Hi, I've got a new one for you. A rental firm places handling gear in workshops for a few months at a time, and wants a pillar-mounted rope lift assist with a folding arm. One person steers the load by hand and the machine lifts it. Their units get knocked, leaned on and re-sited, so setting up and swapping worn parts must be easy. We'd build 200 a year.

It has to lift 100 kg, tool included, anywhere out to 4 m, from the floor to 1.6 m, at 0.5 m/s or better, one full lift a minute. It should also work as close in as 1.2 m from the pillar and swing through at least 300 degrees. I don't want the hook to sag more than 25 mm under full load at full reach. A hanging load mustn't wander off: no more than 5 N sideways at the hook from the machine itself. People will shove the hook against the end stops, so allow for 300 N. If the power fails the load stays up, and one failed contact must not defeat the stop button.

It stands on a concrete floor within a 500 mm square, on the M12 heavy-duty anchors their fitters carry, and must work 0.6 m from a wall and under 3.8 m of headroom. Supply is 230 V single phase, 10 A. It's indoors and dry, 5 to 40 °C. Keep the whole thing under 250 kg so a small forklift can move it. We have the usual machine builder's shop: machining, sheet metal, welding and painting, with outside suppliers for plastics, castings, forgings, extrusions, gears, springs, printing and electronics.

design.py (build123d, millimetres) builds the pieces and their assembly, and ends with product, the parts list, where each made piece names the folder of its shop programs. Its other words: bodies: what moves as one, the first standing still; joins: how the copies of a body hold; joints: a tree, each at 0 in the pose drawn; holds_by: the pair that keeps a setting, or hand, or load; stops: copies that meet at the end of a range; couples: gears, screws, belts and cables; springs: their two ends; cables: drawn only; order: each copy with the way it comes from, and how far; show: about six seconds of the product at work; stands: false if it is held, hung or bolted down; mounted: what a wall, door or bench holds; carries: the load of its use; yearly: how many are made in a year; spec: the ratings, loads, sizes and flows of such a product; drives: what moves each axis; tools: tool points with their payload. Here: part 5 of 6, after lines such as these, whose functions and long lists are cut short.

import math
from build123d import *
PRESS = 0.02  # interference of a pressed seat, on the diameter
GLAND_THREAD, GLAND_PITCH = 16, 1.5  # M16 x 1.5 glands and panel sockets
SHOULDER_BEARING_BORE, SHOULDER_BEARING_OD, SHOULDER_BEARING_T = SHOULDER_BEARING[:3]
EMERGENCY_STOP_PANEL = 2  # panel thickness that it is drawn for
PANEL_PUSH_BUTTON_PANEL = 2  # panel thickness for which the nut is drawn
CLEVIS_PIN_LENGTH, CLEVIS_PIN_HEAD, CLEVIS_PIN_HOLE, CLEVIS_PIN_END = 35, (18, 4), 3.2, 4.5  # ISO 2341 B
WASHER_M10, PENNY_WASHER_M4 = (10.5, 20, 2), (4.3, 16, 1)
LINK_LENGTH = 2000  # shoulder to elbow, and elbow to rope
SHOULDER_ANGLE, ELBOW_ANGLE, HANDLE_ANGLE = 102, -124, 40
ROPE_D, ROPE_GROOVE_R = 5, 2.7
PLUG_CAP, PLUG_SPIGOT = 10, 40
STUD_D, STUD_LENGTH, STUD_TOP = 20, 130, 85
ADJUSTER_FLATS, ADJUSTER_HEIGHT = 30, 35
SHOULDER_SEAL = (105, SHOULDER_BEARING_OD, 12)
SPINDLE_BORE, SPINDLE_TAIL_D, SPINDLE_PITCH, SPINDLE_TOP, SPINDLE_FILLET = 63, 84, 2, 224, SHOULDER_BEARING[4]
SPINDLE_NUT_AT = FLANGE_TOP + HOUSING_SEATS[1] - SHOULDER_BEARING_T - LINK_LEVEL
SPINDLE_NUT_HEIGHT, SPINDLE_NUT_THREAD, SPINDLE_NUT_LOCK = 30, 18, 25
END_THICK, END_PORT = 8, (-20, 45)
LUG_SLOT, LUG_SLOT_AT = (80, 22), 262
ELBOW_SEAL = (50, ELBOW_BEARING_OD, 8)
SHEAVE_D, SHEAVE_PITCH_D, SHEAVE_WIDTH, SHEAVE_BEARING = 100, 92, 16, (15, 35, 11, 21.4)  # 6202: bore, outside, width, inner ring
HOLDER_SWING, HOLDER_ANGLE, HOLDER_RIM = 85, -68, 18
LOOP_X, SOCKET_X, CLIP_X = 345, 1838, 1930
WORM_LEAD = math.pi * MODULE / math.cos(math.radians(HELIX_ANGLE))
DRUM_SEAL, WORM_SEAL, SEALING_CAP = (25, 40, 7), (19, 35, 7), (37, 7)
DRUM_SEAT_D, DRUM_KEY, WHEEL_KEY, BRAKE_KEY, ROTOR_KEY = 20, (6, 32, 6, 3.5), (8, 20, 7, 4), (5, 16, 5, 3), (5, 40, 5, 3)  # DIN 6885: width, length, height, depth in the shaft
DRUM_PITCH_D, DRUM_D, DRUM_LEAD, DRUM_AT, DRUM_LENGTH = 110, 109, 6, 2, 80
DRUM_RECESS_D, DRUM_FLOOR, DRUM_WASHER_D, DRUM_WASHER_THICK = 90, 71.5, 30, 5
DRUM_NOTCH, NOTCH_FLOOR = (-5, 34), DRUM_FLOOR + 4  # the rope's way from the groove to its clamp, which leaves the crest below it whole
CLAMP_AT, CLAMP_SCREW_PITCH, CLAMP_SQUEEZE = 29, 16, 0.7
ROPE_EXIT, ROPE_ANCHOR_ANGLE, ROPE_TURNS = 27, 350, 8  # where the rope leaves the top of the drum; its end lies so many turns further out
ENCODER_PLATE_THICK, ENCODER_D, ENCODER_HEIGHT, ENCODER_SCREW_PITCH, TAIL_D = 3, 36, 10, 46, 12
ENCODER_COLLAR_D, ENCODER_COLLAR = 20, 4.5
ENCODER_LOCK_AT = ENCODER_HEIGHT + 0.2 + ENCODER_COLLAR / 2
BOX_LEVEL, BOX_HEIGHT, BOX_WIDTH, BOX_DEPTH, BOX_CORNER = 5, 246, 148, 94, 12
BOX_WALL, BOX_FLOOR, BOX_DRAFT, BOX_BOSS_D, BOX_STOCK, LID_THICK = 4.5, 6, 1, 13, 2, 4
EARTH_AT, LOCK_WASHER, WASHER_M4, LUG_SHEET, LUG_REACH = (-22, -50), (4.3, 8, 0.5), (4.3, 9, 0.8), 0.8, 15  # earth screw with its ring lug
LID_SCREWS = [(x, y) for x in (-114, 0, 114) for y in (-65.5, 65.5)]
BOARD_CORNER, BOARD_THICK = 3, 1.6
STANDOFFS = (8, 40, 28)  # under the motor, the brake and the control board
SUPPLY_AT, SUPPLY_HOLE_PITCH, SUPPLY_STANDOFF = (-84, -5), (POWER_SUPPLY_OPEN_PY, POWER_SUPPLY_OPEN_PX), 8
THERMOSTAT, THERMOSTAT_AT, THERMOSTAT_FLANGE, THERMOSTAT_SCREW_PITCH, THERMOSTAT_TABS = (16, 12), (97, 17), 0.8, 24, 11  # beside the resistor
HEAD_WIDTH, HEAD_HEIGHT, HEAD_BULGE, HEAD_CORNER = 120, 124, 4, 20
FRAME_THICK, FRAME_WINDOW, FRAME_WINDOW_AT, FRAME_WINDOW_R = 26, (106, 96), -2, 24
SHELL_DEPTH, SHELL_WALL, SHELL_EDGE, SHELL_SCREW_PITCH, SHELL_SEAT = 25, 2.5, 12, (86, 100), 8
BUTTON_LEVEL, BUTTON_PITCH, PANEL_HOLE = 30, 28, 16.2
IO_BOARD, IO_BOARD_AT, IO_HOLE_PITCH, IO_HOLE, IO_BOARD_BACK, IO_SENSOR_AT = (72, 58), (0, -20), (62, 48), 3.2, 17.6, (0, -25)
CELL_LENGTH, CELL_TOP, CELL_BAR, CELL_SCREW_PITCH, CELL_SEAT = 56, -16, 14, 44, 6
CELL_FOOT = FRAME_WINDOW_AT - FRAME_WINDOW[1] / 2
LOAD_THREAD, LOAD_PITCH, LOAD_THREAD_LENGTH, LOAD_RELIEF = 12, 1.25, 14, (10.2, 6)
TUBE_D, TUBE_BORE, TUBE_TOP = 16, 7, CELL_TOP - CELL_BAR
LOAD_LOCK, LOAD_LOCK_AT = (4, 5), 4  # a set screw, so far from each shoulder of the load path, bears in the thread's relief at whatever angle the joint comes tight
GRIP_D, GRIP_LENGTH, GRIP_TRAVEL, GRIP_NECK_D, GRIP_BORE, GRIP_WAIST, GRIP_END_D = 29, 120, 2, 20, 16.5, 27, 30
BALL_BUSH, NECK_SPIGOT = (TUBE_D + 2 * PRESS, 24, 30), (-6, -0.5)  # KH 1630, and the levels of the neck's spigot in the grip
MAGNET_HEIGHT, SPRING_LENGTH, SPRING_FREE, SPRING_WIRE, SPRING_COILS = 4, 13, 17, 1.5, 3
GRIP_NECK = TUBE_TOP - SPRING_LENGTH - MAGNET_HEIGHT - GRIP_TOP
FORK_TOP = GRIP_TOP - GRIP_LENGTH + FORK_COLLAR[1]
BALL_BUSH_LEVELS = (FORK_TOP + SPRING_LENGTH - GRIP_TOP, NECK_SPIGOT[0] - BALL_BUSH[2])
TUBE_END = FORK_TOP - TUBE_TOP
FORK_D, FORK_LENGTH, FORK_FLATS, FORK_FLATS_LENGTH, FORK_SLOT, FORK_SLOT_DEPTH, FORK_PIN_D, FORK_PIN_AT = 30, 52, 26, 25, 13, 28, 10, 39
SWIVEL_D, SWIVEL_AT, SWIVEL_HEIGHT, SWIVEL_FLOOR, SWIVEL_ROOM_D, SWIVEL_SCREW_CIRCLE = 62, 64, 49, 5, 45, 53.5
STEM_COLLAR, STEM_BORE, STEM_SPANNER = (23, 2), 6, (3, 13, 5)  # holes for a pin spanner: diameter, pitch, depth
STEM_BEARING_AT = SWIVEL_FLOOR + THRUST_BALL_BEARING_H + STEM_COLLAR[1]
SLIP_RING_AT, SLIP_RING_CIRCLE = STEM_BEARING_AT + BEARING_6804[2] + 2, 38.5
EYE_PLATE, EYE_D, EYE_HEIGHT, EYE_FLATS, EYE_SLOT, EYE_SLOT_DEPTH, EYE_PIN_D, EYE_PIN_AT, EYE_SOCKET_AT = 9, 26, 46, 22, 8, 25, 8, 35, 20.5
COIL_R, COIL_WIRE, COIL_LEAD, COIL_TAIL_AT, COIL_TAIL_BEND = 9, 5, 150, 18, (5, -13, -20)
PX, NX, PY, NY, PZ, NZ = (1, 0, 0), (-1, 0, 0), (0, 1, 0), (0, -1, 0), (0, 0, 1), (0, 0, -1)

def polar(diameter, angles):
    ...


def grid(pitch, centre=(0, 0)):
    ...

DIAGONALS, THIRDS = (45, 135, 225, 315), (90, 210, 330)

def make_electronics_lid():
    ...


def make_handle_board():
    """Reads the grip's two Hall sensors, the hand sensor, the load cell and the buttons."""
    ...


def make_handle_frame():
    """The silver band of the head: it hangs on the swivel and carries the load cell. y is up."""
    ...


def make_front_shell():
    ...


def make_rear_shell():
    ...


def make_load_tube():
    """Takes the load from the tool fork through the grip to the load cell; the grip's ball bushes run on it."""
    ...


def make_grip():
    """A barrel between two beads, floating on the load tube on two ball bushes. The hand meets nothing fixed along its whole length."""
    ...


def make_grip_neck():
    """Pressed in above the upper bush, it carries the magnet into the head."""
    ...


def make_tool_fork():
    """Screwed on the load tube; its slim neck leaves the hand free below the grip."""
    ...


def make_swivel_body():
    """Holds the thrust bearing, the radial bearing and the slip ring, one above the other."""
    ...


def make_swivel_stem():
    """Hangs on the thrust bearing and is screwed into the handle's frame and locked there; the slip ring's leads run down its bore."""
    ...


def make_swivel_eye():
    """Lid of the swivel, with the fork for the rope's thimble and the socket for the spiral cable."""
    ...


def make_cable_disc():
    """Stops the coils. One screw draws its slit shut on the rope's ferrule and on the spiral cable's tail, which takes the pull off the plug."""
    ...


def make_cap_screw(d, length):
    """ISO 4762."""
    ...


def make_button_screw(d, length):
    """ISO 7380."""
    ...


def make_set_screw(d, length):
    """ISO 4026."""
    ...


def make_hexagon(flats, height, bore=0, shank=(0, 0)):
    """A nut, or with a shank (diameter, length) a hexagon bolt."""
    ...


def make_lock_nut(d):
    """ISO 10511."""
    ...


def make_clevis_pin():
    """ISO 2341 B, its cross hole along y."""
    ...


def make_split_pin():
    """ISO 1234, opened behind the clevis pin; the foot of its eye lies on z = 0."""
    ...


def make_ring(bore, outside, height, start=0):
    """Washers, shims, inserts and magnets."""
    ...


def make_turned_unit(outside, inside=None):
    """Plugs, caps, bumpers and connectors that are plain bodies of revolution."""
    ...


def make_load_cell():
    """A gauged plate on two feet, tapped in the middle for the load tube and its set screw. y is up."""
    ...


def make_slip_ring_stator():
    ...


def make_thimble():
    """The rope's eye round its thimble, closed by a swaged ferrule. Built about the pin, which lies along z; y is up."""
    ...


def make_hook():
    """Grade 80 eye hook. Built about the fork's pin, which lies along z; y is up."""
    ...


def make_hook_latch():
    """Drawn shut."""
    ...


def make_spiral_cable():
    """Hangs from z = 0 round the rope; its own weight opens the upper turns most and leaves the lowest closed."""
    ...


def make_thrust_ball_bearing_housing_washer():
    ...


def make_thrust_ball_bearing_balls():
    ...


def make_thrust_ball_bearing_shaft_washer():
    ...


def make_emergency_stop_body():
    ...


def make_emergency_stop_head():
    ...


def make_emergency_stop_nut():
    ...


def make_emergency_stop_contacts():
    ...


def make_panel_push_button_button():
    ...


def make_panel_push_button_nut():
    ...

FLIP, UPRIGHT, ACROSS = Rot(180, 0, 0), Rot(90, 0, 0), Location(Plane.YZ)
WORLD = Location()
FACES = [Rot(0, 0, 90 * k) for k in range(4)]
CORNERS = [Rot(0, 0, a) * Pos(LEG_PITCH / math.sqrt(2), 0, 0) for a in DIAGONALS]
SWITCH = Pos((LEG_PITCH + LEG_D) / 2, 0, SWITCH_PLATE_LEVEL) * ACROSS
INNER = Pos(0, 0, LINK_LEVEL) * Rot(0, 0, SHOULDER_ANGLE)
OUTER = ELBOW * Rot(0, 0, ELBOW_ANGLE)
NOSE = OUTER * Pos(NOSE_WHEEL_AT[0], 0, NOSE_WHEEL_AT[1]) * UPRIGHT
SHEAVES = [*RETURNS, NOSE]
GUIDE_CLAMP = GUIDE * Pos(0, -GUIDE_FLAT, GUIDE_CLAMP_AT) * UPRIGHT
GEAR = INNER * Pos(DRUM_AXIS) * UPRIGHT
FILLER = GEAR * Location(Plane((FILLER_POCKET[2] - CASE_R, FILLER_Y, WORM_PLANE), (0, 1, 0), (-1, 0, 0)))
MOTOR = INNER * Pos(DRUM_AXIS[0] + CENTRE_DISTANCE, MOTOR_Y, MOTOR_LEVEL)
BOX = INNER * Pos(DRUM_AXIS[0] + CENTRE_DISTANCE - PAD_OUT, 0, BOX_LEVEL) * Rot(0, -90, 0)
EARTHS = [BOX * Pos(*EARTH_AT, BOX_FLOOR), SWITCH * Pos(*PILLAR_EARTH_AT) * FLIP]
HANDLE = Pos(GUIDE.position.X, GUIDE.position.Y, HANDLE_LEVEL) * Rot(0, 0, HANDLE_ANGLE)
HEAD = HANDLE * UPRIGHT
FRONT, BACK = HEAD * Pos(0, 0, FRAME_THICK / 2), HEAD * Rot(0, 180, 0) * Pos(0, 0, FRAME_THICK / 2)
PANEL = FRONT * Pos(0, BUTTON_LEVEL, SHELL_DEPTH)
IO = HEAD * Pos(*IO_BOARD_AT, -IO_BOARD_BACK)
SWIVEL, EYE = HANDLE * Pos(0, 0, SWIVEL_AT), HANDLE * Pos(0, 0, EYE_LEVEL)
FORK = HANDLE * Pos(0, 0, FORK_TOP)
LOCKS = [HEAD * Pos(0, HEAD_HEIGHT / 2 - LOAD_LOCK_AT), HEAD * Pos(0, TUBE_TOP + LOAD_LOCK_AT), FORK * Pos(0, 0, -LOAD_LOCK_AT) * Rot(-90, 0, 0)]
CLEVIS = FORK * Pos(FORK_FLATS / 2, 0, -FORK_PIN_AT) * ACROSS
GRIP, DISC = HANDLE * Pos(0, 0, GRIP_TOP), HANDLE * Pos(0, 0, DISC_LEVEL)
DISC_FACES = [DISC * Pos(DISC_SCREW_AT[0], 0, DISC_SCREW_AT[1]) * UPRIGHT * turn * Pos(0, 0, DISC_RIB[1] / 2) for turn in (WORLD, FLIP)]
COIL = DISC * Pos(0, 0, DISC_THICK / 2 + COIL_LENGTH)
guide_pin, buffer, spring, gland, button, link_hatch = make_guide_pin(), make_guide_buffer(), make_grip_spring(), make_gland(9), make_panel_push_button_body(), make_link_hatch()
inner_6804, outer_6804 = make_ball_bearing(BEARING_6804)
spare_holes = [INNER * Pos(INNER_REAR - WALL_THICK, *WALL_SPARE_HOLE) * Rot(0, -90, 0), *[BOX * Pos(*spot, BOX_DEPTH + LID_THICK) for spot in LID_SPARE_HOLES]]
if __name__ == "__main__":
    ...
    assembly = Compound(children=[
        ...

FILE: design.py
        BOX * Pos(0, 0, BOX_DEPTH) * make_electronics_lid(),  # Electronics lid-1
        *[BOX * Pos(*spot, BOX_DEPTH + LID_THICK) * make_button_screw(4, 12) for spot in LID_SCREWS],  # Lid screw
        *[at * make_button_screw(5, 8) for at in spare_holes],  # Blanking screw
        COIL * make_spiral_cable(),  # Spiral cable-1
        DISC * make_cable_disc(),  # Cable disc-1
        DISC_FACES[0] * make_cap_screw(3, 16),  # Disc screw-1
        DISC_FACES[1] * make_lock_nut(3),  # Disc nut-1
        EYE * Pos(0, 0, EYE_PIN_AT) * UPRIGHT * make_thimble(),  # Thimble-1
        EYE * Pos(0, -EYE_FLATS / 2, EYE_PIN_AT) * UPRIGHT * make_cap_screw(8, 35),  # Thimble pin-1
        EYE * make_swivel_eye(),  # Swivel eye-1
        *[EYE * Pos(*spot, EYE_PLATE) * make_cap_screw(4, 20) for spot in polar(SWIVEL_SCREW_CIRCLE, DIAGONALS)],  # Swivel screw
        EYE * Pos(-EYE_SOCKET_AT, 0, EYE_PLATE) * make_turned_unit([-7, 10, 0, 13, 4, 10, 26, 8, 36], [-7, 4, 20, COIL_WIRE + 0.2, 36]),  # Swivel connector-1
        SWIVEL * make_swivel_body(),  # Swivel body-1
        SWIVEL * make_swivel_stem(),  # Swivel stem-1
        SWIVEL * Pos(0, 0, SWIVEL_FLOOR) * make_thrust_ball_bearing_housing_washer(),  # Thrust bearing seat-1
        SWIVEL * Pos(0, 0, SWIVEL_FLOOR) * make_thrust_ball_bearing_balls(),  # Thrust bearing balls-1
        SWIVEL * Pos(0, 0, SWIVEL_FLOOR) * make_thrust_ball_bearing_shaft_washer(),  # Thrust bearing washer-1
        SWIVEL * Pos(0, 0, STEM_BEARING_AT) * inner_6804,  # Bearing 6804 inner-1
        SWIVEL * Pos(0, 0, STEM_BEARING_AT) * outer_6804,  # Bearing 6804 outer-1
        SWIVEL * Pos(0, 0, SLIP_RING_AT) * make_slip_ring_stator(),  # Slip ring stator-1
        SWIVEL * Pos(0, 0, SLIP_RING_AT) * make_turned_unit([-7, STEM_BORE + PRESS, 0, 8, 11], [-7, 3.5, 11]),  # Slip ring rotor-1
        *[SWIVEL * Pos(*spot, SLIP_RING_AT + 2.4) * make_cap_screw(3, 8) for spot in polar(SLIP_RING_CIRCLE, THIRDS)],  # Slip ring screw
        HEAD * make_handle_frame(),  # Handle frame-1
        FRONT * make_front_shell(),  # Front shell-1
        BACK * make_rear_shell(),  # Rear shell-1
        *[at * make_ring(3, 4, 6, -6) for at in [FRONT * Pos(*spot) * FLIP for spot in grid(SHELL_SCREW_PITCH)] + [IO * Pos(*spot) for spot in grid(IO_HOLE_PITCH)]],  # Insert
        *[BACK * Pos(*spot, SHELL_SEAT) * make_cap_screw(3, 40) for spot in grid(SHELL_SCREW_PITCH)],  # Shell screw
        IO * make_handle_board(),  # Handle board-1
        *[IO * Pos(*spot, BOARD_THICK) * make_cap_screw(3, 6) for spot in grid(IO_HOLE_PITCH)],  # Handle board screw
        PANEL * make_emergency_stop_body(),  # Stop button body-1
        PANEL * make_emergency_stop_head(),  # Stop button head-1

        PANEL * Pos(0, 0, EMERGENCY_STOP_PANEL - SHELL_WALL) * make_emergency_stop_nut(),  # Stop button nut-1
        PANEL * make_emergency_stop_contacts(),  # Stop button contacts-1
        *[PANEL * Pos(side * BUTTON_PITCH, 0) * button for side in (-1, 1)],  # Button body
        PANEL * Pos(-BUTTON_PITCH, 0) * make_panel_push_button_button(),  # Green button-1
        PANEL * Pos(BUTTON_PITCH, 0) * make_panel_push_button_button(),  # Yellow button-1
        *[PANEL * Pos(side * BUTTON_PITCH, 0, PANEL_PUSH_BUTTON_PANEL - SHELL_WALL) * make_panel_push_button_nut() for side in (-1, 1)],  # Button nut
        BACK * Pos(0, BUTTON_LEVEL, SHELL_DEPTH) * make_turned_unit([-14, 16, 0, 20, 2, 18, 7]),  # USB port-1
        BACK * Pos(0, BUTTON_LEVEL, SHELL_DEPTH - SHELL_WALL - 3) * make_hexagon(18, 3, 16),  # USB nut-1
        HEAD * make_load_cell(),  # Load cell-1
        *[HANDLE * Pos(side * CELL_SCREW_PITCH / 2, 0, CELL_SEAT - HEAD_HEIGHT / 2) * FLIP * make_cap_screw(5, 16) for side in (-1, 1)],  # Cell screw
        HANDLE * Pos(0, 0, TUBE_TOP) * make_load_tube(),  # Load tube-1
        GRIP * make_grip(),  # Grip-1
        *[GRIP * Pos(0, 0, z) * make_turned_unit([0, *BALL_BUSH[1:]], [0, *BALL_BUSH[::2]]) for z in BALL_BUSH_LEVELS],  # Ball bush
        GRIP * make_grip_neck(),  # Grip neck-1
        GRIP * Pos(0, 0, GRIP_NECK) * make_ring(GRIP_BORE, GRIP_NECK_D, MAGNET_HEIGHT),  # Grip magnet-1
        *[HANDLE * Pos(0, 0, z) * spring for z in (TUBE_TOP - SPRING_LENGTH, FORK_TOP)],  # Grip spring
        FORK * make_tool_fork(),  # Tool fork-1
        *[at * Pos(0, 0, LOAD_RELIEF[0] / 2 + LOAD_LOCK[1]) * make_set_screw(*LOAD_LOCK) for at in LOCKS],  # Load lock screw
        CLEVIS * make_clevis_pin(),  # Fork pin-1
        CLEVIS * Pos(0, 0, -FORK_FLATS - WASHER_M10[2]) * make_ring(*WASHER_M10),  # Fork washer-1
        CLEVIS * Pos(0, FORK_PIN_D / 2, CLEVIS_PIN_END - CLEVIS_PIN_LENGTH) * Rot(-90, 0, 0) * make_split_pin(),  # Split pin-1
        FORK * Pos(0, 0, -FORK_PIN_AT) * ACROSS * make_hook(),  # Hook-1
        FORK * Pos(0, 0, -FORK_PIN_AT) * ACROSS * make_hook_latch(),  # Hook latch-1
    ])


# ======== The product
def spot(frame, *point):
    return [round(v, 3) for v in (frame * Pos(*point)).position]


def way(frame, *direction):
    return [round(v, 6) for v in ((frame * Pos(*direction)).position - frame.position).normalized()]


def copies(name, count, first=1):
    return [f"{name}-{k}" for k in range(first, first + count)]


def one(*names):
    return [name if name[-2] == "-" or name[0] == "@" else f"{name}-1" for name in names]


def put(names, frame=WORLD, direction=(0, 0, 1), travel=60, **more):
    return {"put": one(names) if isinstance(names, str) else one(*names), "from": way(frame, *direction), "travel": travel, **more}


def joined(kind, *pairs):
    return [[*one(a, b), kind] for a, b in pairs]


def made(name, material, finish, **more):
    return {name: {"folder": name.lower().replace(" ", "_"), "material": material, "finish": finish, **more}}


def unit(bought, finish, material, grams, *threads, **more):
    return {"bought": bought, "finish": finish, "material": material, "grams": grams, **({"threads": list(threads)} if threads else {}), **more}


def thread(male, d, pitch, start, end):
    along = lambda p: list(p) if isinstance(p, tuple) else [0, 0, p]
    return {"male": male, "d": d, "pitch": pitch, "from": along(start), "to": along(end)}


def standoff(d, pitch, height):
    return unit(f"hexagon standoff M{d} x {height}, male-female", "nickel", "brass C360", round(d * d * height / 40), thread(True, d, pitch, 0, -BOX_FLOOR), thread(False, d, pitch, height, height - 6.5))


def cable(d, finish, *runs):
    """Each run is a body, a frame, and its (point, direction) pairs in that frame."""
    return {"d": d, "finish": finish, "through": [[body, spot(frame, *p), way(frame, *v)] for body, frame, *stations in runs for p, v in stations]}


S235, S355, C45, CRMO, ALU, POM = "mild steel S235", "structural steel S355", "steel C45", "alloy steel 42CrMo4", "aluminium 6061-T6", "acetal (POM)"
GREY, RED, BLACK, ZINC = "#33353a paint", "#b3201a paint", "black paint", "zinc steel"
BEARING_STEEL = ("ground steel", "bearing steel 100Cr6")
MOTOR_NAME = "built-in induction motor 120 x 65, 4 poles, 230 V 100 Hz, 1.1 kW at 2800 rpm, S3, rotor bore 17 with keyway, with thermal protector"
BRAKE_NAME = "spring-applied brake 4 N m, 24 V, bore 14, 87 x 36.3"
ENCODER_NAME = "hollow-shaft pulse encoder 36 x 10, bore 12, 1024 lines, 5 V"
ISOLATOR_NAME = "enclosed main switch, 2 poles, 230 V 16 A, with 10 A type C cut-out"
STOP_NAME = "emergency stop button 16 mm, 30 mm head, twist release, 2 NC"
BUTTON_NAME = "panel push button 16 mm, momentary, flush, 3 A, lit 24 V"
SLIP_RING_NAME = "capsule slip ring 22 mm with flange, 6 ways, 2 A"
HOOK_NAME = "eye sling hook with latch, grade 80, 6 mm, 1.12 t"
SUPPLY_NAME = "open frame power supply 230 V to 24 V, 2.7 A, 65 W, for air up to 80 C"
SUPPLY_PARTS = ["Power supply board", "Power supply coils", "Power supply capacitors", "Power supply plugs"]
THRUST_NAME = "thrust ball bearing 51102, 15 x 28 x 9"
SHOULDER_BEARING_NAME = "taper roller bearing 32018, 90 x 140 x 32"

PIECES = {
    **made("Foot", S235, GREY), **made("Leg", S355, GREY), **made("Gusset", S235, GREY), **made("Leg plug", S355, GREY, threads=[thread(False, STUD_D, 2.5, 0, -PLUG_CAP - PLUG_SPIGOT)]), **made("Brace", S235, GREY),
    **made("Tie plate", S235, GREY), **made("Switch plate", S235, GREY), **made("Sign", "aluminium 5052-H32", "#f2d21b paint"),
    **made("Adjuster", "free-cutting steel 11SMnPb30", ZINC, threads=[thread(False, STUD_D, 2.5, 0, ADJUSTER_HEIGHT)]), **made("Shoulder flange", S355, GREY), **made("Shoulder housing", S355, GREY), **made("Stop ring", S355, GREY),
    **made("Spindle", S355, RED, threads=[thread(True, SHOULDER_BEARING_BORE, SPINDLE_PITCH, SPINDLE_NUT_AT - SPINDLE_NUT_THREAD, SPINDLE_NUT_AT - 1)]),
    **made("Spindle nut", C45, "blackened steel", threads=[thread(False, SHOULDER_BEARING_BORE, SPINDLE_PITCH, -SPINDLE_NUT_THREAD, 0)]),
    **made("Lower collar", S355, RED), **made("Upper collar", S355, RED), **made("Stop post", S355, RED),
    **made("Inner right half", S355, RED), **made("Inner left half", S355, RED),
    **made("Rear wall", S355, RED), **made("Bulkhead", S355, RED), **made("Rib", S355, RED), **made("Diaphragm", S355, RED), **made("End plate", S355, RED), **made("Fairlead", "PA12", "black plastic"),
    **made("Rear hatch", "aluminium 5052-H32", BLACK), **made("Elbow hatch", "aluminium 5052-H32", RED), **made("Link hatch", "aluminium 5052-H32", BLACK),
    **made("Lower lug", S355, RED), **made("Upper lug", S355, RED), **made("Elbow pin", CRMO, "blackened steel"), **made("Pin cap", S355, RED),
    **made("Elbow spacer", C45, "blackened steel"), **made("Elbow sleeve", C45, "blackened steel"), **made("Elbow hub", S355, RED), **made("Elbow post", S355, "blackened steel"),
    **made("Pulley holder", S355, BLACK), **made("Holder liner", POM, "black plastic"), **made("Holder bush", "phosphor bronze", "bronze"), **made("Pulley cover", S235, BLACK),
    **made("Return pulley", POM, "black plastic", folder="sheave"), **made("Nose wheel", POM, "#6d6c68 plastic", folder="sheave"), **made("Sheave bush", "free-cutting steel 11SMnPb30", ZINC),
    **made("Outer right half", S355, RED), **made("Outer left half", S355, RED), **made("Bottom strip", S355, RED), **made("Nose plate", S355, RED), **made("Nose cheek", S355, RED),
    **made("Rope guide", POM, "black plastic"),
    **made("Gear case", ALU, RED), **made("Gear cover", ALU, RED), **made("Drum shaft", CRMO, "steel"),
    **made("Worm shaft", CRMO, "ground steel"), **made("Drum", "aluminium 7075-T6", "dark grey anodised aluminium"), **made("Drum washer", S355, ZINC), **made("Guide nut", POM, "white plastic"),
    **made("Guide pin", CRMO, "blackened steel"), **made("End ring", S355, ZINC), **made("Guide buffer", "rubber NBR", "black rubber"), **made("Drum guard", "ABS", "#3d3b3b plastic"),
    **made("Motor flange", ALU, RED), **made("Motor housing", "aluminium 6063-T6", RED), **made("End shield", S355, ZINC), **made("Encoder plate", S235, ZINC), **made("Fan cowl", "PP", "#b3201a plastic"),
    **made("Electronics housing", "aluminium A356", RED), **made("Electronics lid", "aluminium 5052-H32", RED),
    **made("Motor board", "FR4", "green"), **made("Brake board", "FR4", "green"), **made("Control board", "FR4", "green"), **made("Handle board", "FR4", "green"),
    **made("Cable disc", "PA12", "black plastic"), **made("Swivel eye", "aluminium 7075-T6", "aluminium"), **made("Swivel body", ALU, "aluminium"),
    **made("Swivel stem", CRMO, "blackened steel", threads=[thread(True, LOAD_THREAD, LOAD_PITCH, HEAD_HEIGHT / 2 - SWIVEL_AT - LOAD_THREAD_LENGTH - 2, HEAD_HEIGHT / 2 - SWIVEL_AT - LOAD_RELIEF[1])]),
    **made("Handle frame", ALU, "aluminium", threads=[thread(False, LOAD_THREAD, LOAD_PITCH, (0, HEAD_HEIGHT / 2, 0), (0, FRAME_WINDOW_AT + FRAME_WINDOW[1] / 2, 0))]),
    **made("Front shell", "PA12", "#1d1d20 plastic"), **made("Rear shell", "PA12", "#1d1d20 plastic"),
    **made("Load tube", "hardened shaft steel", "blackened steel", threads=[thread(True, LOAD_THREAD, LOAD_PITCH, LOAD_RELIEF[1], LOAD_THREAD_LENGTH), thread(True, LOAD_THREAD, LOAD_PITCH, TUBE_END - LOAD_THREAD_LENGTH, TUBE_END - LOAD_RELIEF[1])]),
    **made("Grip", ALU, "aluminium"), **made("Grip neck", ALU, "aluminium"), **made("Grip spring", "stainless steel 304", "stainless steel"),
    **made("Tool fork", C45, "blackened steel", threads=[thread(False, LOAD_THREAD, LOAD_PITCH, 0, -LOAD_THREAD_LENGTH - 2)]),
    **{name: {"bought": size} for name, size in {
        "Isolator screw": "ISO4762 M4x8", "Stud": "ROD M20x130 8.8", "Stud washer": "ISO7089 M20", "Stud nut": "DIN1587 M20", "Ring screw": "ISO7380 M5x16", "Nut lock screw": "ISO4026 M6x10",
        "Fairlead screw": "ISO7380 M8x20", "Fairlead washer": "ISO7089 M8", "Pin screw": "ISO7380 M8x20", "Post screw": "ISO10642 M8x25", "Clip screw": "ISO7380 M4x8", "Clip washer": "ISO7089 M4",
        "Pulley screw": "ISO7380 M8x30", "Nose axle": "ISO7380 M8x40", "Lock nut": "ISO7040 M8", "Guide screw": "ISO4762 M4x20", "Hoist bolt": "ISO4762 M8x25", "Cover screw": "ISO4762 M5x16",
        "Drum screw": "ISO4017 M10x25", "Clamp screw": "ISO7380 M4x16", "Guard screw": "ISO7380 M4x12", "Flange screw": "ISO4762 M6x25", "Tie screw": "ISO4762 M6x130", "Brake screw": "ISO4762 M4x50",
        "Encoder screw": "ISO4762 M3x5", "Cowl screw": "ISO7380 M4x10", "Housing screw": "ISO7380 M5x16", "Supply screw": "ISO4762 M3x6", "Board screw": "ISO7380 M4x6",
        "Lid screw": "ISO7380 M4x12", "Thimble pin": "ISO4762 M8x35", "Swivel screw": "ISO4762 M4x20", "Slip ring screw": "ISO4762 M3x8", "Insert": "INSERT M3x6", "Shell screw": "ISO4762 M3x40",
        "Handle board screw": "ISO4762 M3x6", "Cell screw": "ISO4762 M5x16", "Fork washer": "ISO7089 M10", "Stator screw": "ISO4026 M5x12", "Encoder lock screw": "ISO4026 M3x4",
        "Housing earth screw": "ISO7380 M4x8", "Pillar earth screw": "ISO7380 M4x6", "Earth washer": "ISO7089 M4", "Resistor screw": "ISO4762 M4x8",
        "Hatch screw": "ISO7380 M5x10", "Link hatch screw": "ISO7380 M5x10", "Holder screw": "ISO10642 M6x20", "Load lock screw": "ISO4026 M4x5",
        "Thermostat screw": "ISO7380 M3x6", "Module screw": "ISO7380 M3x10", "Control board screw": "ISO7380 M3x6", "Disc screw": "ISO4762 M3x16", "Disc nut": "ISO10511 M3",
        **{f"Bearing {size} {ring}": f"BEARING {size}" for size in (6202, 6204, 6205, 6804) for ring in ("inner", "outer")}}.items()},
    "Rib screw": {"bought": "ISO7380 M6x16", "finish": "blackened steel"},
    "Blanking screw": {"bought": "ISO7380 M5x8", "finish": ZINC}, "Cable clamp screw": {"bought": "ISO7380 M4x10", "finish": ZINC},
    "Fork pin": unit("clevis pin ISO2341 B 10 x 35, 3.2 mm cross hole, zinc-plated", ZINC, "free-cutting steel 11SMnPb30", 29),
    "Split pin": unit("opened split pin ISO1234 3.2 x 20, in 10 mm pin, zinc-plated steel", ZINC, S235, 1.4),
    "Fan pin": unit("slotted spring pin ISO 8752 3 x 24, heavy duty, 6.32 kN", "blackened steel", "spring steel", 0.8, flexible=True),
    "Cable clamp washer": unit("penny washer M4, 16 x 1, zinc steel", ZINC, S235, 1.5), "Post shim": unit("shim washer 8.4 x 24 x 1, steel", "steel", "spring steel", 3),
    "Wave washer": unit("wave spring washer for bearing 6202, 34.6 x 29 x 0.4, 60 N", "steel", "spring steel", 0.9, flexible=True),
    "Worm wheel": unit("throated worm wheel, module 3, 25 teeth, for 50 centres, CuSn12Ni, bore 25 with two keyways", "bronze", "phosphor bronze", 740),
    "Ball bush": unit("compact linear ball bush KH 1630, 16 x 24 x 30", *BEARING_STEEL, 28),
    "Anchor": unit("heavy-duty floor anchor M12 with washer and nut", ZINC, S235, 85),
    "Isolator case": unit(ISOLATOR_NAME, "#d8d3c6 plastic", "PC", 230),
    "Isolator plate": unit(ISOLATOR_NAME, "yellow plastic", "PC", 10), "Isolator knob": unit(ISOLATOR_NAME, "red plastic", "PA6", 12),
    "Shoulder bearing cup": unit(SHOULDER_BEARING_NAME, *BEARING_STEEL, 560), "Shoulder bearing cone": unit(SHOULDER_BEARING_NAME, *BEARING_STEEL, 1140),
    "Elbow bearing cup": unit("taper roller bearing 32008, 40 x 68 x 19", *BEARING_STEEL, 89), "Elbow bearing cone": unit("taper roller bearing 32008, 40 x 68 x 19", *BEARING_STEEL, 181),
    **{name: unit("rotary shaft seal {} x {} x {}, type A, nbr".format(*size), "black rubber", "rubber NBR", grams)
       for name, size, grams in (("Shoulder seal", SHOULDER_SEAL, 110), ("Elbow seal", ELBOW_SEAL, 22), ("Drum shaft seal", DRUM_SEAL, 12), ("Worm seal", WORM_SEAL, 9))},
    "Sealing cap": unit("rubber-covered sealing cap 37 x 7", "black rubber", "rubber NBR", 9),
    "Cover O-ring": unit("O-ring 82 x 3, NBR", "black rubber", "rubber NBR", 2), "Flange O-ring": unit("O-ring 43 x 2, NBR", "black rubber", "rubber NBR", 0.5),
    "Oil plug": unit("screw plug DIN 908 M10 x 1 with sealing ring", ZINC, S235, 7, thread(True, 10, 1, 0, -8)),
    "Breather": unit("gearbox breather plug M10 x 1 with sealing ring", "brass", "brass C360", 14, thread(True, 10, 1, 0, -8)),
    "Spindle plug": unit("ribbed rubber plug for a 63 mm bore", "black rubber", "rubber EPDM", 16), "Filler cap": unit("oval rubber blanking plug 58 x 36, ribbed", "#34302e plastic", "rubber NBR", 7),
    "Shoulder bumper": unit("polyurethane buffer pad 25 x 25 x 5, 95 Shore A", "black plastic", "TPU", 4),
    "Elbow bumper": unit("polyurethane buffer tube 36 x 25, 209 long", "#8f1d17 plastic", "TPU", 120),
    "Pin shim": unit("shim ring 25 x 35 x 1, steel, DIN 988", "steel", "spring steel", 3.7),
    "Sheave circlip": unit("bore circlip DIN 472 35 x 1.5, groove 37 x 1.6", "blackened steel", "spring steel", 3.3, flexible=True),
    "Cable clip": unit("nylon P-clip 5 mm, 10 wide, M4, black", "black plastic", "PA6", 0.6, flexible=True),
    "Loop tie": unit("nylon cable tie 3.6 x 140, black", "black plastic", "PA6", 0.6, flexible=True),
    "Braking resistor": unit("thick-film braking resistor 200 ohm 600 W, SOT-227, for a heat sink", "black plastic", "PBT-GF30", 30),
    "Thermostat": unit("bimetal thermal cut-out 100 C, opens, hand reset, 250 V 16 A", "black plastic", "bakelite", 5),
    "Power module": unit("three-phase IGBT power module STGIPS10K60T, 600 V 10 A, SDIP-25L", "black plastic", "PBT-GF30", 13),
    "Lead bush": unit("rubber cable bush for a 12 mm hole, 22 long", "black rubber", "rubber NBR", 2),
    "Earth lug": unit("crimp ring lug M4 for 1.5 mm2 earth wire", "nickel", "copper", 1), "Earth lock washer": unit("serrated lock washer DIN 6798 A 4.3", ZINC, "spring steel", 0.15),
    "Gland": unit("cable gland M16 x 1.5 with strain relief", "black plastic", "PA6", 8, thread(True, GLAND_THREAD, GLAND_PITCH, 0, -6)),
    "Nose socket": unit("sensor socket M12, 8 ways, screw-in M16 x 1.5, 30 V 2 A", "nickel", "brass C360", 18, thread(True, GLAND_THREAD, GLAND_PITCH, 0, -12), thread(False, 12, 1, 4, -5)),
    "Nose plug": unit("sensor plug M12, 8 ways, moulded on", "black plastic", "TPU", 16, thread(True, 12, 1, 0, -8)),
    "Swivel connector": unit("circular connector M8, 6 pins, panel socket with its plug", "black plastic", "TPU", 12, thread(True, 10, 1, 0, -7)),
    "Mains connector": unit("round mains connector, 2 poles and earth, 250 V 16 A, socket with its angled plug", "#3a3a3a plastic", "PA6 V0", 60, thread(True, GLAND_THREAD, GLAND_PITCH, 0, -BOX_FLOOR)),
    **{name: unit(f"parallel key DIN 6885 A {key[0]} x {key[2]} x {key[1]}", "steel", C45, round(key[0] * key[1] * key[2] / 135)) for name, key in (("Wheel key", WHEEL_KEY), ("Drum key", DRUM_KEY), ("Brake key", BRAKE_KEY), ("Rotor key", ROTOR_KEY))},
    "Support ring": unit("support ring DIN 988 20 x 28 x 2", "steel", "spring steel", 5),
    **{name: unit(f"external circlip DIN 471 {size}", "blackened steel", "spring steel", grams, flexible=True)
       for name, size, grams in (("Circlip", "20 x 1.2", 1.3), ("Rotor circlip", "17 x 1", 0.8), ("Brake circlip", "14 x 1", 0.6))},
    "Rope clamp": unit("flat wire rope clamp for 5 mm rope", ZINC, S235, 14),
    "Stator": unit(MOTOR_NAME, "copper", "electrical steel M400-50A", 4000), "Rotor": unit(MOTOR_NAME, "steel", "electrical steel M400-50A", 1900),
    "Brake body": unit(BRAKE_NAME, ZINC, S235, 820), "Brake rotor": unit(BRAKE_NAME, "blackened steel", S235, 80),
    "Encoder body": unit(ENCODER_NAME, "black plastic", "PC", 18), "Encoder hub": unit(ENCODER_NAME, "aluminium", ALU, 4, thread(False, 3, 0.5, (ENCODER_COLLAR_D / 2, 0, ENCODER_LOCK_AT), (TAIL_D / 2, 0, ENCODER_LOCK_AT))),
    "Fan": unit("motor fan 104 mm, bore 12", "black plastic", "PP", 26),
    "Power supply board": unit(SUPPLY_NAME, "green circuit board", "circuit board", 13.5), "Power supply coils": unit(SUPPLY_NAME, "yellow tape", "ferrite and copper wire", 37.5),
    "Power supply capacitors": unit(SUPPLY_NAME, "black sleeve", "aluminium, sleeved", 15), "Power supply plugs": unit(SUPPLY_NAME, "white nylon", "nylon", 2),
    "Supply standoff": standoff(3, 0.5, SUPPLY_STANDOFF), "Low standoff": standoff(4, 0.7, STANDOFFS[0]), "Middle standoff": standoff(3, 0.5, STANDOFFS[1]), "Top standoff": standoff(3, 0.5, STANDOFFS[2]),
    "Spiral cable": unit("spiral cable, polyurethane, 6 cores 0.34 mm2, 24 V and CAN, 600 long when shut", "black rubber", "TPU", 250, flexible=True),
    "Thimble": unit("5 mm wire rope eye with thimble and swaged ferrule", ZINC, S235, 35),
    "Thrust bearing seat": unit(THRUST_NAME, *BEARING_STEEL, 8.9), "Thrust bearing balls": unit(THRUST_NAME, *BEARING_STEEL, 6), "Thrust bearing washer": unit(THRUST_NAME, *BEARING_STEEL, 9.1),
    "Slip ring stator": unit(SLIP_RING_NAME, "black plastic", "PC", 14), "Slip ring rotor": unit(SLIP_RING_NAME, "black plastic", "PC", 3),
    "Stop button body": unit(STOP_NAME, "black plastic", "PA6", 5, thread(True, 16, 1, -9.5, -0.5)), "Stop button head": unit(STOP_NAME, "red plastic", "PA6", 6),
    "Stop button nut": unit(STOP_NAME, "grey plastic", "PA6", 1.5, thread(False, 16, 1, -5.9, -2)), "Stop button contacts": unit(STOP_NAME, "grey plastic", "PA6", 5),
    "Button body": unit(BUTTON_NAME, "stainless steel", "stainless steel 304", 13.7, thread(True, 16, 1, 0, -15)), "Button nut": unit(BUTTON_NAME, "nickel", "nickel brass", 2.4, thread(False, 16, 1, -2, -5)),
    "Green button": unit(BUTTON_NAME, "#7ff0b8 plastic", "stainless steel 304", 2.3), "Yellow button": unit(BUTTON_NAME, "#cfc39a plastic", "stainless steel 304", 2.3),
    "USB port": unit("USB-B panel socket with screwed cap", "black plastic", "PA6", 9, thread(True, 16, 1, 0, -14)),
    "USB nut": unit("panel nut M16 x 1", "nickel", "brass C360", 2.4, thread(False, 16, 1, 0, 3)),
    "Load cell": unit("load cell plate 200 kg, 2 mV/V, 350 ohm bridge", "stainless steel", "stainless steel 420", 180, thread(False, LOAD_THREAD, LOAD_PITCH, (0, TUBE_TOP, 0), (0, CELL_TOP, 0)),
                      thread(False, LOAD_LOCK[0], 0.7, *[(0, TUBE_TOP + LOAD_LOCK_AT, z) for z in (FRAME_THICK / 2 - 2, LOAD_THREAD / 2)]),
                      *[thread(False, 5, 0.8, (x, CELL_FOOT, 0), (x, CELL_FOOT + 12, 0)) for x in (-CELL_SCREW_PITCH / 2, CELL_SCREW_PITCH / 2)]),
    "Grip magnet": unit("ring magnet 20 x 16.5 x 4, neodymium", "nickel", "neodymium", 3),
    "Hook": unit(HOOK_NAME, "#e3d81c paint", CRMO, 200), "Hook latch": unit(HOOK_NAME, ZINC, "spring steel", 10),
}

BODIES = {
    "frame": one("Foot"),
    "inner link": one("Spindle", "Spindle nut", "Nut lock screw", "Spindle plug", "Lower collar", "Upper collar", "Stop post", "Inner right half", "Inner left half", "Rear wall", "Bulkhead", "Rib",
                      "Diaphragm", "End plate", "Rear hatch", "Elbow hatch", "Fairlead", "Fairlead washer", "Fairlead screw", "Lower lug", "Upper lug", "Elbow pin", "Pin shim", "Pin cap", "Elbow spacer", "Elbow sleeve",
                      "Holder liner", "Elbow post", "Post shim", "Elbow bumper", "End ring",
                      "Gear case", "Gear cover", "Cover O-ring", "Breather", "Filler cap", "Sealing cap", "Drum shaft seal", "Bearing 6205 outer", "Drum guard", "Motor flange", "Flange O-ring",
                      "Motor housing", "Stator", "Stator screw", "Wave washer", "End shield", "Brake body", "Encoder plate", "Encoder body", "Fan cowl", "Electronics housing", "Earth lock washer", "Earth lug", "Earth washer",
                      "Housing earth screw", "Mains connector", *SUPPLY_PARTS, "Braking resistor", "Thermostat", "Power module", "Motor board", "Brake board", "Control board", "Electronics lid", "Gland-5")
    + [copy for name, count in {
        "Shoulder bearing cone": 2, "Rib screw": 2, "Hatch screw": 8, "Gland": 3, "Pin screw": 2, "Elbow bearing cone": 2, "Post screw": 2, "Holder bush": 2, "Holder screw": 2, "Hoist bolt": 4,
        "Cover screw": 4, "Oil plug": 2, "Worm seal": 2, "Bearing 6204 outer": 2, "Bearing 6202 outer": 2, "Guide pin": 3, "Guide buffer": 6, "Ring screw": 3, "Guard screw": 3, "Flange screw": 4, "Tie screw": 4, "Brake screw": 3,
        "Encoder screw": 2, "Cowl screw": 2, "Housing screw": 4, "Lead bush": 3, "Resistor screw": 2, "Thermostat screw": 2, "Module screw": 2, "Supply standoff": 4, "Supply screw": 4,
        "Low standoff": 4, "Middle standoff": 4, "Top standoff": 4, "Board screw": 4, "Control board screw": 4, "Lid screw": 6, "Blanking screw": 3}.items() for copy in copies(name, count)],
    "outer link": one("Elbow hub", "Outer right half", "Outer left half", "Bottom strip", "Nose plate", "Nose axle", "Lock nut", "Rope guide", "Nose socket", "Nose plug", "Gland-4", "Bearing 6202 inner-5", "Spiral cable",
                      "Cable clip", "Clip washer", "Clip screw", "Cable clamp washer", "Cable clamp screw", "Loop tie")
    + copies("Elbow bearing cup", 2) + copies("Elbow seal", 2) + copies("Link hatch", 2) + copies("Link hatch screw", 4) + copies("Nose cheek", 2) + copies("Guide screw", 2) + copies("Sheave bush", 2, 5),
    "pulley holder": one("Pulley holder", "Pulley cover") + copies("Pulley screw", 2) + copies("Sheave bush", 4) + copies("Bearing 6202 inner", 2, 3),
    "drum": one("Drum shaft", "Worm wheel", "Support ring", "Bearing 6205 inner", "Bearing 6204 inner-2", "Drum", "Drum key", "Drum washer", "Drum screw", "Rope clamp") + copies("Wheel key", 2) + copies("Clamp screw", 2),
    "worm": one("Worm shaft", "Circlip", "Bearing 6204 inner", "Rotor", "Rotor key", "Brake rotor", "Brake key", "Brake circlip", "Encoder hub", "Encoder lock screw", "Fan", "Fan pin")
    + copies("Rotor circlip", 2) + copies("Bearing 6202 inner", 2),
    "guide nut": one("Guide nut"),
    "right pulley": one("Return pulley-1", "Bearing 6202 outer-3", "Sheave circlip-1"), "left pulley": one("Return pulley-2", "Bearing 6202 outer-4", "Sheave circlip-2"),
    "nose wheel": one("Nose wheel", "Bearing 6202 outer-5", "Sheave circlip-3"),
    "swivel": one("Cable disc", "Disc screw", "Disc nut", "Thimble", "Thimble pin", "Lock nut-2", "Swivel eye", "Swivel connector", "Swivel body", "Thrust bearing seat", "Bearing 6804 outer", "Slip ring stator")
    + copies("Swivel screw", 4) + copies("Slip ring screw", 3),
    "handle": one("Swivel stem", "Thrust bearing washer", "Bearing 6804 inner", "Slip ring rotor", "Handle frame", "Front shell", "Rear shell", "Handle board", "Stop button body",
                  "Stop button nut", "Stop button contacts", "USB port", "USB nut", "Load cell", "Load tube", "Tool fork", "Fork washer")
    + copies("Load lock screw", 3) + copies("Insert", 8) + copies("Shell screw", 4) + copies("Handle board screw", 4) + copies("Button body", 2) + copies("Button nut", 2) + copies("Cell screw", 2) + copies("Grip spring", 2),
    "grip": one("Grip", "Grip neck", "Grip magnet") + copies("Ball bush", 2), "thrust balls": one("Thrust bearing balls"), "hook": one("Hook", "Hook latch", "Fork pin", "Split pin"),
    "stop button": one("Stop button head"), "green button": one("Green button"), "yellow button": one("Yellow button"),
}

FACE_LEGS = [(3, 4), (4, 1), (1, 2), (2, 3)]
INNER_HALVES, OUTER_HALVES = ("Inner right half", "Inner left half"), ("Outer right half", "Outer left half")
COLLARS = ("Lower collar", "Upper collar")
# All welds are MAG fillets, but for the butt seams along the links and round the leg plugs, which go through the wall (39 MPa at full reach).
# The shoulder housing is welded under its stop ring and under its flange only.
JOINS = joined("weld", *[(f"Leg-{k}", other) for k in range(1, 5) for other in (f"Foot-{k}", f"Leg plug-{k}", *copies("Gusset", 2, 2 * k - 1))],
               *[(f"Foot-{k}", other) for k in range(1, 5) for other in copies("Gusset", 2, 2 * k - 1)],
               *[(f"Leg-{k}", other) for face, legs in enumerate(FACE_LEGS, 1) for k in legs for other in (f"Brace-{face}", *copies("Tie plate", 2, 2 * face - 1))],
               ("Switch plate", "Leg-1"), ("Switch plate", "Leg-4"), ("Shoulder housing", "Shoulder flange"), ("Stop ring", "Shoulder housing"), INNER_HALVES, OUTER_HALVES, ("Rib", "Inner left half"),
               *[(half, other) for half in INNER_HALVES for other in ("Rear wall", "Bulkhead", "Diaphragm", "End plate", "Lower lug", "Upper lug", *COLLARS)],
               ("End plate", "Lower lug"), ("End plate", "Upper lug"), *[("Spindle", other) for other in COLLARS], ("Stop post", "Lower collar"),
               *[(half, other) for half in OUTER_HALVES for other in ("Elbow hub", "Bottom strip", "Nose plate")], ("Bottom strip", "Elbow hub"), ("Bottom strip", "Nose plate"),
               *[(cheek_copy, other) for cheek_copy in copies("Nose cheek", 2) for other in ("Nose plate", "Bottom strip")])
JOINS += joined("press", *[(f"{name}-{k}", seat) for k in (1, 2) for name, seat in (("Shoulder bearing cup", "Shoulder housing"), ("Shoulder seal", "Shoulder housing"), ("Worm seal", "Motor flange"), ("Ball bush", "Grip"),
                                                                                   ("Elbow bearing cup", "Elbow hub"), ("Elbow seal", "Elbow hub"), ("Bearing 6202 inner", "Worm shaft"))],
                ("Spindle plug", "Spindle"), ("Bearing 6202 outer-3", "Return pulley-1"), ("Bearing 6202 outer-4", "Return pulley-2"), ("Bearing 6202 outer-5", "Nose wheel"),
                *[(name, "Gear case") for name in ("Bearing 6205 outer", "Drum shaft seal", "Sealing cap", "Filler cap")], ("Bearing 6204 outer-2", "Gear cover"),
                ("Bearing 6205 inner", "Drum shaft"), ("Bearing 6204 inner-2", "Drum shaft"), *[(name, "Worm shaft") for name in ("Bearing 6204 inner-1", "Fan pin")],
                ("Stator", "Motor housing"), ("Bearing 6804 outer", "Swivel body"), ("Grip neck", "Grip"), ("Elbow bumper", "Elbow post"),
                *[(name, "Swivel stem") for name in ("Bearing 6804 inner", "Thrust bearing washer", "Slip ring rotor")], *[(name, "Electronics housing") for name in copies("Lead bush", 2)], ("Lead bush-3", "Spindle"),
                *[(name, "Front shell") for name in copies("Insert", 4)], *[(name, "Rear shell") for name in copies("Insert", 4, 5)])
JOINS += joined("glue", ("Sign", "Switch plate"), ("Grip magnet", "Grip neck"), *[(name, "Stop ring") for name in copies("Shoulder bumper", 2)],
                *[(name, "Gear case") for name in copies("Guide pin", 3) + copies("Guide buffer", 3)], *[(name, "End ring") for name in copies("Guide buffer", 3, 4)])
JOINS += joined("snap", *[(name, "Worm shaft") for name in ("Circlip", *copies("Rotor circlip", 2), "Brake circlip")], *zip(copies("Sheave circlip", 3), ("Return pulley-1", "Return pulley-2", "Nose wheel")))
# The power module is bedded in thermal paste.
JOINS += joined("solder", ("Power module", "Motor board")) + joined("clamp", ("Cable disc", "Thimble")) + joined("tie", ("Loop tie", "Gland-4"))
JOINS += joined("linked", ("Hook", "Fork pin"), ("Thimble", "Thimble pin"), ("Split pin", "Fork pin"))


def bearing(size, k=1):
    return [f"Bearing {size} inner-{k}", f"Bearing {size} outer-{k}"]


def sheave_steps(name, k):
    """A sheave with its bearing, its circlip and its two bushes."""
    at = SHEAVES[k - 1]
    return [put(name), put(bearing(6202, k + 2), at, PZ, 20), put(f"Sheave circlip-{k}", at, PZ, 15), put(f"Sheave bush-{2 * k - 1}", at, NZ, 15), put(f"Sheave bush-{2 * k}", at, PZ, 15)]


def group(name, *steps):
    return {"group": name, "steps": list(steps)}


# Every screw without a lock nut or lock washer is threadlocked, with a grade that a hand tool undoes. The weldments are bored and coated before anything is fitted to them.
ORDER = [
    # The pillar is welded in a jig, coated and anchored.
    put(copies("Foot", 4)), put(copies("Leg", 4)), put(copies("Leg plug", 4)), *[put(f"Brace-{k}", face, NY) for k, face in enumerate(FACES, 1)],
    *[put(copies("Tie plate", 2, 2 * k - 1), face, NY) for k, face in enumerate(FACES, 1)], *[put(copies("Gusset", 2, 2 * k - 1), at, PX, 120) for k, at in enumerate(CORNERS, 1)],
    put("Switch plate", SWITCH), put(copies("Anchor", 4)), put("Sign", SWITCH), put(["Isolator case", "Isolator plate", "Isolator knob"], SWITCH), put(copies("Isolator screw", 2), SWITCH, PZ, 70),
    put("Earth lock washer-2", EARTHS[1], PZ, 15), put("Earth lug-2", EARTHS[1], PZ, 15), put("Earth washer-2", EARTHS[1], PZ, 15), put("Pillar earth screw", EARTHS[1], PZ, 15),
    put(copies("Stud", 4)), put(copies("Adjuster", 4), travel=100),
    group("shoulder", put("Shoulder housing"), put("Stop ring"), put("Shoulder flange", WORLD, NZ, 170),
          put("Shoulder bearing cup-1"), put("Shoulder bearing cup-2", WORLD, NZ), put("Shoulder bearing cone-1"), put("Shoulder seal-1"), put("Shoulder bumper-1", WORLD, PY, 20), put("Shoulder bumper-2", WORLD, NY, 20)),
    group("outer link", put("Elbow hub"), put("Outer left half", OUTER, PX), put("Outer right half", OUTER, PX), put("Bottom strip", OUTER, NZ), put("Nose plate", OUTER, PX), put(copies("Nose cheek", 2)),
          put(["Elbow bearing cup-1", "Elbow bearing cone-1"], OUTER, NZ), put(["Elbow bearing cup-2", "Elbow bearing cone-2"]), put("Elbow seal-1", OUTER, NZ), put("Elbow seal-2"),
          put("Elbow spacer"), group("nose wheel", *sheave_steps("Nose wheel", 3)), put("@nose wheel", travel=120), put("Nose axle", NOSE), put("Lock nut-1", NOSE, NZ),
          put(["Rope guide", *copies("Link hatch", 2), "Cable clip"], OUTER, NZ), put(["Nose socket", "Gland-4", "Clip washer"], OUTER, NZ),
          put([*copies("Link hatch screw", 4), *copies("Guide screw", 2), "Clip screw"], OUTER, NZ)),
    group("hoist", put("Gear case"), put(bearing(6205), GEAR, NZ, 70),
          group("drum shaft", put("Drum shaft"), put("Wheel key-1", GEAR, PX, 10), put("Wheel key-2", GEAR, NX, 10), put("Worm wheel", GEAR, NZ), put("Support ring", GEAR, NZ), put(bearing(6204, 2), GEAR, NZ)),
          put("@drum shaft", GEAR, NZ, 150),  # the support ring is chosen to leave the shaft 0.1 of end play
          group("gear cover", put("Gear cover"), put("Cover O-ring", GEAR, PZ, 20)), put("@gear cover", GEAR, NZ), put(copies("Cover screw", 4), GEAR, NZ), put("Drum shaft seal", GEAR, PZ, 90),
          # Each bearing is pressed on with the shaft's other end on the anvil; the sealing cap therefore goes in after the last of them.
          group("worm shaft", put("Worm shaft"), put(bearing(6204, 1), MOTOR, NZ, 240), put("Circlip", MOTOR, NZ, 220)),
          put("@worm shaft", MOTOR, NZ, 170, lead=WORM_LEAD, at=spot(MOTOR, 0, 0, 0)), put(bearing(6202, 1)),
          group("motor flange", put("Motor flange"), put("Worm seal-1", travel=25), put("Worm seal-2", MOTOR, NZ, 25), put("Flange O-ring", travel=15)), put("@motor flange", MOTOR, NZ, 220), put(copies("Flange screw", 4), MOTOR, NZ),
          group("motor housing", put("Motor housing"), put("Stator", MOTOR, NZ, 120), put("Stator screw", MOTOR, NX, 25)),
          put("Rotor circlip-1", MOTOR, NZ, 190), put("Rotor key", MOTOR, PX, 10), put("Rotor", MOTOR, NZ, 190), put("Rotor circlip-2", MOTOR, NZ, 120), put("@motor housing", MOTOR, NZ, 200),
          put(bearing(6202, 2), MOTOR, NZ, 90), put("Sealing cap"), put("Wave washer", MOTOR, NZ, 90), put("End shield", MOTOR, NZ, 90), put(copies("Tie screw", 4), MOTOR, NZ, 150), put("Brake key", MOTOR, PX, 10),
          put("Brake rotor", MOTOR, NZ, 80), put("Brake circlip", MOTOR, NZ, 80), put("Brake body", MOTOR, NZ, 80), put("Encoder plate", MOTOR, NZ), put(copies("Brake screw", 3), MOTOR, NZ), put(["Encoder body", "Encoder hub"], MOTOR, NZ),
          put(copies("Encoder screw", 2), MOTOR, NZ), put("Encoder lock screw", MOTOR, PX, 10), put("Fan", MOTOR, NZ), put("Fan pin", MOTOR, PX, 70),
          put("Fan cowl", MOTOR, NZ, 100), put("Cowl screw-1", MOTOR, PY), put("Cowl screw-2", MOTOR, NY),
          put("Oil plug-2", GEAR, NZ, 20), put("Oil plug-1", FILLER), put("Filler cap", FILLER), put("Breather", travel=20),
          group("motor board", put("Motor board"), put("Power module", BOX, NZ, 10)),
          group("electronics housing", put("Electronics housing"), put(["Gland-5", "Mains connector"], BOX, NZ)), put("@electronics housing", BOX), put(copies("Housing screw", 4), BOX, PZ, 110),
          *[put(names, BOX, PZ, 110) for names in (["Earth lock washer", "Braking resistor", "Thermostat", *copies("Lead bush", 2)], "Earth lug", "Earth washer",
                                                   ["Housing earth screw", *copies("Resistor screw", 2), *copies("Thermostat screw", 2), *copies("Supply standoff", 4), *copies("Low standoff", 4)],
                                                   "@motor board", copies("Module screw", 2), copies("Board screw", 4), SUPPLY_PARTS, copies("Supply screw", 4), copies("Middle standoff", 4), "Brake board",
                                                   copies("Top standoff", 4), "Control board", copies("Control board screw", 4), "Electronics lid", copies("Lid screw", 6) + copies("Blanking screw", 2, 2))],
          put(copies("Guide pin", 3), GEAR), put(copies("Guide buffer", 3), GEAR, PZ, 90), put("Drum key", GEAR, PX, 10),
          group("drum", put("Drum"), put("Rope clamp", GEAR), put(copies("Clamp screw", 2), GEAR), put("Guide nut", GEAR, NZ, 33, lead=DRUM_LEAD, at=spot(GEAR, 0, 0, 0))),
          put("@drum", GEAR, PZ, 100), put("Drum washer", GEAR), put("Drum screw", GEAR),
          group("end ring", put("End ring"), put(copies("Guide buffer", 3, 4), GEAR, NZ, 15)), put("@end ring", GEAR), put(copies("Ring screw", 3), GEAR), put("Drum guard", GEAR, PZ, 100), put(copies("Guard screw", 3), GEAR)),

    group("jib", put("Inner left half"), put(["Rib", "Bulkhead", "Diaphragm"], INNER, NY, 100), put("Inner right half", INNER, NY, 100), put("Rear wall", INNER, NX), put("End plate", INNER, PX),
          put(["Upper lug", "Upper collar"]), group("lower collar", put("Lower collar"), put("Stop post", INNER, NZ)), put("@lower collar", INNER, NZ), put("Lower lug", INNER, NZ), put("Spindle", INNER, NZ, 250),
          put(copies("Rib screw", 2), INNER, NY), put("Lead bush-3", INNER, NX, 120), put(["Spindle plug", "Fairlead"]), put("Fairlead washer"), put("Fairlead screw"), put("Blanking screw-1", INNER, NX, 20),
          # The leads are drawn in through the hand holes before the hatches go on.
          put("Rear hatch", INNER, NX, 30), put(copies("Gland", 2) + copies("Hatch screw", 4), INNER, NX, 30), put("Elbow hatch", INNER, PX, 30), put(["Gland-3", *copies("Hatch screw", 4, 5)], INNER, PX, 30),
          put("@shoulder", INNER, NZ, 250), put("Shoulder bearing cone-2", INNER, NZ, 80), put("Spindle nut", INNER, NZ), put("Nut lock screw", INNER, PX, 20), put("Shoulder seal-2", INNER, NZ),
          # The outer link goes in 5 low and is lifted to the upper lug; the sleeve then centres it for the pin.
          {"put": ["@outer link"], "path": [[0, 0, -5], [150 * v for v in way(OUTER, *PX)]]}, put("Elbow sleeve", INNER, NZ), put("Elbow pin", travel=250),
          put("Pin shim", INNER, NZ), put("Pin cap", INNER, NZ), put(copies("Pin screw", 2), INNER, NZ),
          group("elbow stop", put("Elbow post"), put("Elbow bumper", travel=220)), put("@elbow stop", INNER, PY, 100),
          put("Post screw-1", INNER, NZ), put("Post shim", INNER, PY, 100), put("Post screw-2"), put("Holder liner"), put("Pulley holder"), put(copies("Holder bush", 2)), put(copies("Holder screw", 2)),
          group("right pulley", *sheave_steps("Return pulley-1", 1)), group("left pulley", *sheave_steps("Return pulley-2", 2)), put("@right pulley"), put("@left pulley"), put("Pulley cover"), put(copies("Pulley screw", 2)),
          put("@hoist", INNER, NX, 100), put(copies("Hoist bolt", 4), INNER, PX, 40)),
    put("@jib", travel=200), put(copies("Stud washer", 4), travel=28), *[{"put": [f"Stud nut-{k}"], "path": [[0, 0, 23], [80 * v for v in way(at, *PX)]]} for k, at in enumerate(CORNERS, 1)],
    group("handle", put("Swivel body"), put(["Thrust bearing seat", "Thrust bearing balls", "Thrust bearing washer"]), put("Swivel stem", travel=80), put("Handle frame", HANDLE, NZ), put("Load lock screw-1", LOCKS[0], PZ, 20), put(bearing(6804)),
          put(["Slip ring stator", "Slip ring rotor"]), put(copies("Slip ring screw", 3)), put("Swivel eye"), put(copies("Swivel screw", 4)), put("Swivel connector"),
          put("Load cell", HEAD), put(copies("Cell screw", 2), HANDLE, NZ), put("Load tube", HANDLE, NZ), put("Load lock screw-2", LOCKS[1], PZ, 20), put("Grip spring-1", HANDLE, NZ, 180),
          group("grip", put("Grip"), put("Ball bush-1", HANDLE, NZ), put("Ball bush-2"), put("Grip neck"), put("Grip magnet")), put("@grip", HANDLE, NZ, 170), put("Grip spring-2", HANDLE, NZ),
          put("Tool fork", HANDLE, NZ), put("Load lock screw-3", LOCKS[2], PZ, 20),
          put(["Hook", "Hook latch"], HANDLE, NZ), put("Fork pin", CLEVIS), put("Fork washer", CLEVIS, NZ, 15), {"put": one("Split pin"), "in_place": "opened"},
          group("front shell", put("Front shell"), put(copies("Insert", 4), FRONT, NZ, 15), put(["Stop button body", "Stop button head"], FRONT), put(["Button body-1", "Green button"], FRONT),
                put(["Button body-2", "Yellow button"], FRONT), put(["Stop button nut", *copies("Button nut", 2)], FRONT, NZ), put("Stop button contacts", FRONT, NZ)), put("@front shell", FRONT),
          group("rear shell", put("Rear shell"), put(copies("Insert", 4, 5), IO, PZ, 15), put("USB port", BACK), put("USB nut", BACK, NZ), put("Handle board", IO), put(copies("Handle board screw", 4), IO)),
          put("@rear shell", BACK), put(copies("Shell screw", 4), BACK), put("Thimble"), put("Thimble pin", HANDLE, NY), put("Lock nut-2", HANDLE, PY),
          put("Cable disc"), put("Disc screw", DISC_FACES[0], PZ, 30), put("Disc nut", DISC_FACES[1], PZ, 30)),
    put("@handle", HANDLE, NZ), {"put": one("Spiral cable"), "in_place": "wound"}, put("Nose plug", OUTER, NZ),
    put("Cable clamp washer", GUIDE_CLAMP, PZ, 20), put("Cable clamp screw", GUIDE_CLAMP, PZ, 20), {"put": one("Loop tie"), "in_place": "tied"},
]


def turns_on_drum():
    """The wound rope, from its clamp through the notch and along the groove to the top of the drum."""
    level, radius = DRUM_AT + DRUM_FLOOR + ROPE_D / 2, DRUM_PITCH_D / 2
    stations = [((-10, CLAMP_AT, level), PX), ((12, CLAMP_AT, level), PX), ((*polar(DRUM_RECESS_D, [25])[0], DRUM_AT + NOTCH_FLOOR + ROPE_D / 2), (1, -1, 0))]
    for angle in range(ROPE_ANCHOR_ANGLE + 360 * ROPE_TURNS, 89, -40):
        x, y = polar(2 * radius, [angle])[0]
        stations.append(((x, y, ROPE_EXIT + DRUM_LEAD * (angle - 90) / 360), (y, -x, -DRUM_LEAD / (2 * math.pi))))
    return stations


def round_pulley():
    """The rope's wrap on the right-hand return pulley."""
    return [((*polar(SHEAVE_PITCH_D, [angle])[0], 0), (*polar(2, [angle - 90])[0], 0)) for angle in [90 - HOLDER_ANGLE + ELBOW_ANGLE * k / 4 for k in range(5)]]


def at_plug(plugs, name, direction, aside=0):
    return ((plugs[name][0] + aside, plugs[name][1], BOARD_THICK + 7), direction)


INTO_LUG = [((x, 0, LOCK_WASHER[2] + 2.2), NX) for x in (LUG_REACH + 2, LUG_REACH / 2)]
THERMOSTAT_ENDS = [((THERMOSTAT_AT[0], THERMOSTAT_AT[1] + side * THERMOSTAT_TABS / 2, BOX_FLOOR + THERMOSTAT[1] + 8), NZ) for side in (-1, 1)]
LOOP_TOP, LOOP_DEPTH = (LINK_LENGTH - LUG_SLOT_AT, END_PORT[0]), 300
LOOP_ENDS = [(INNER * Pos(*LOOP_TOP)).position, (OUTER * Pos(LOOP_X, 0)).position]
LOOP_SPAN = tuple(LOOP_ENDS[1] - LOOP_ENDS[0])
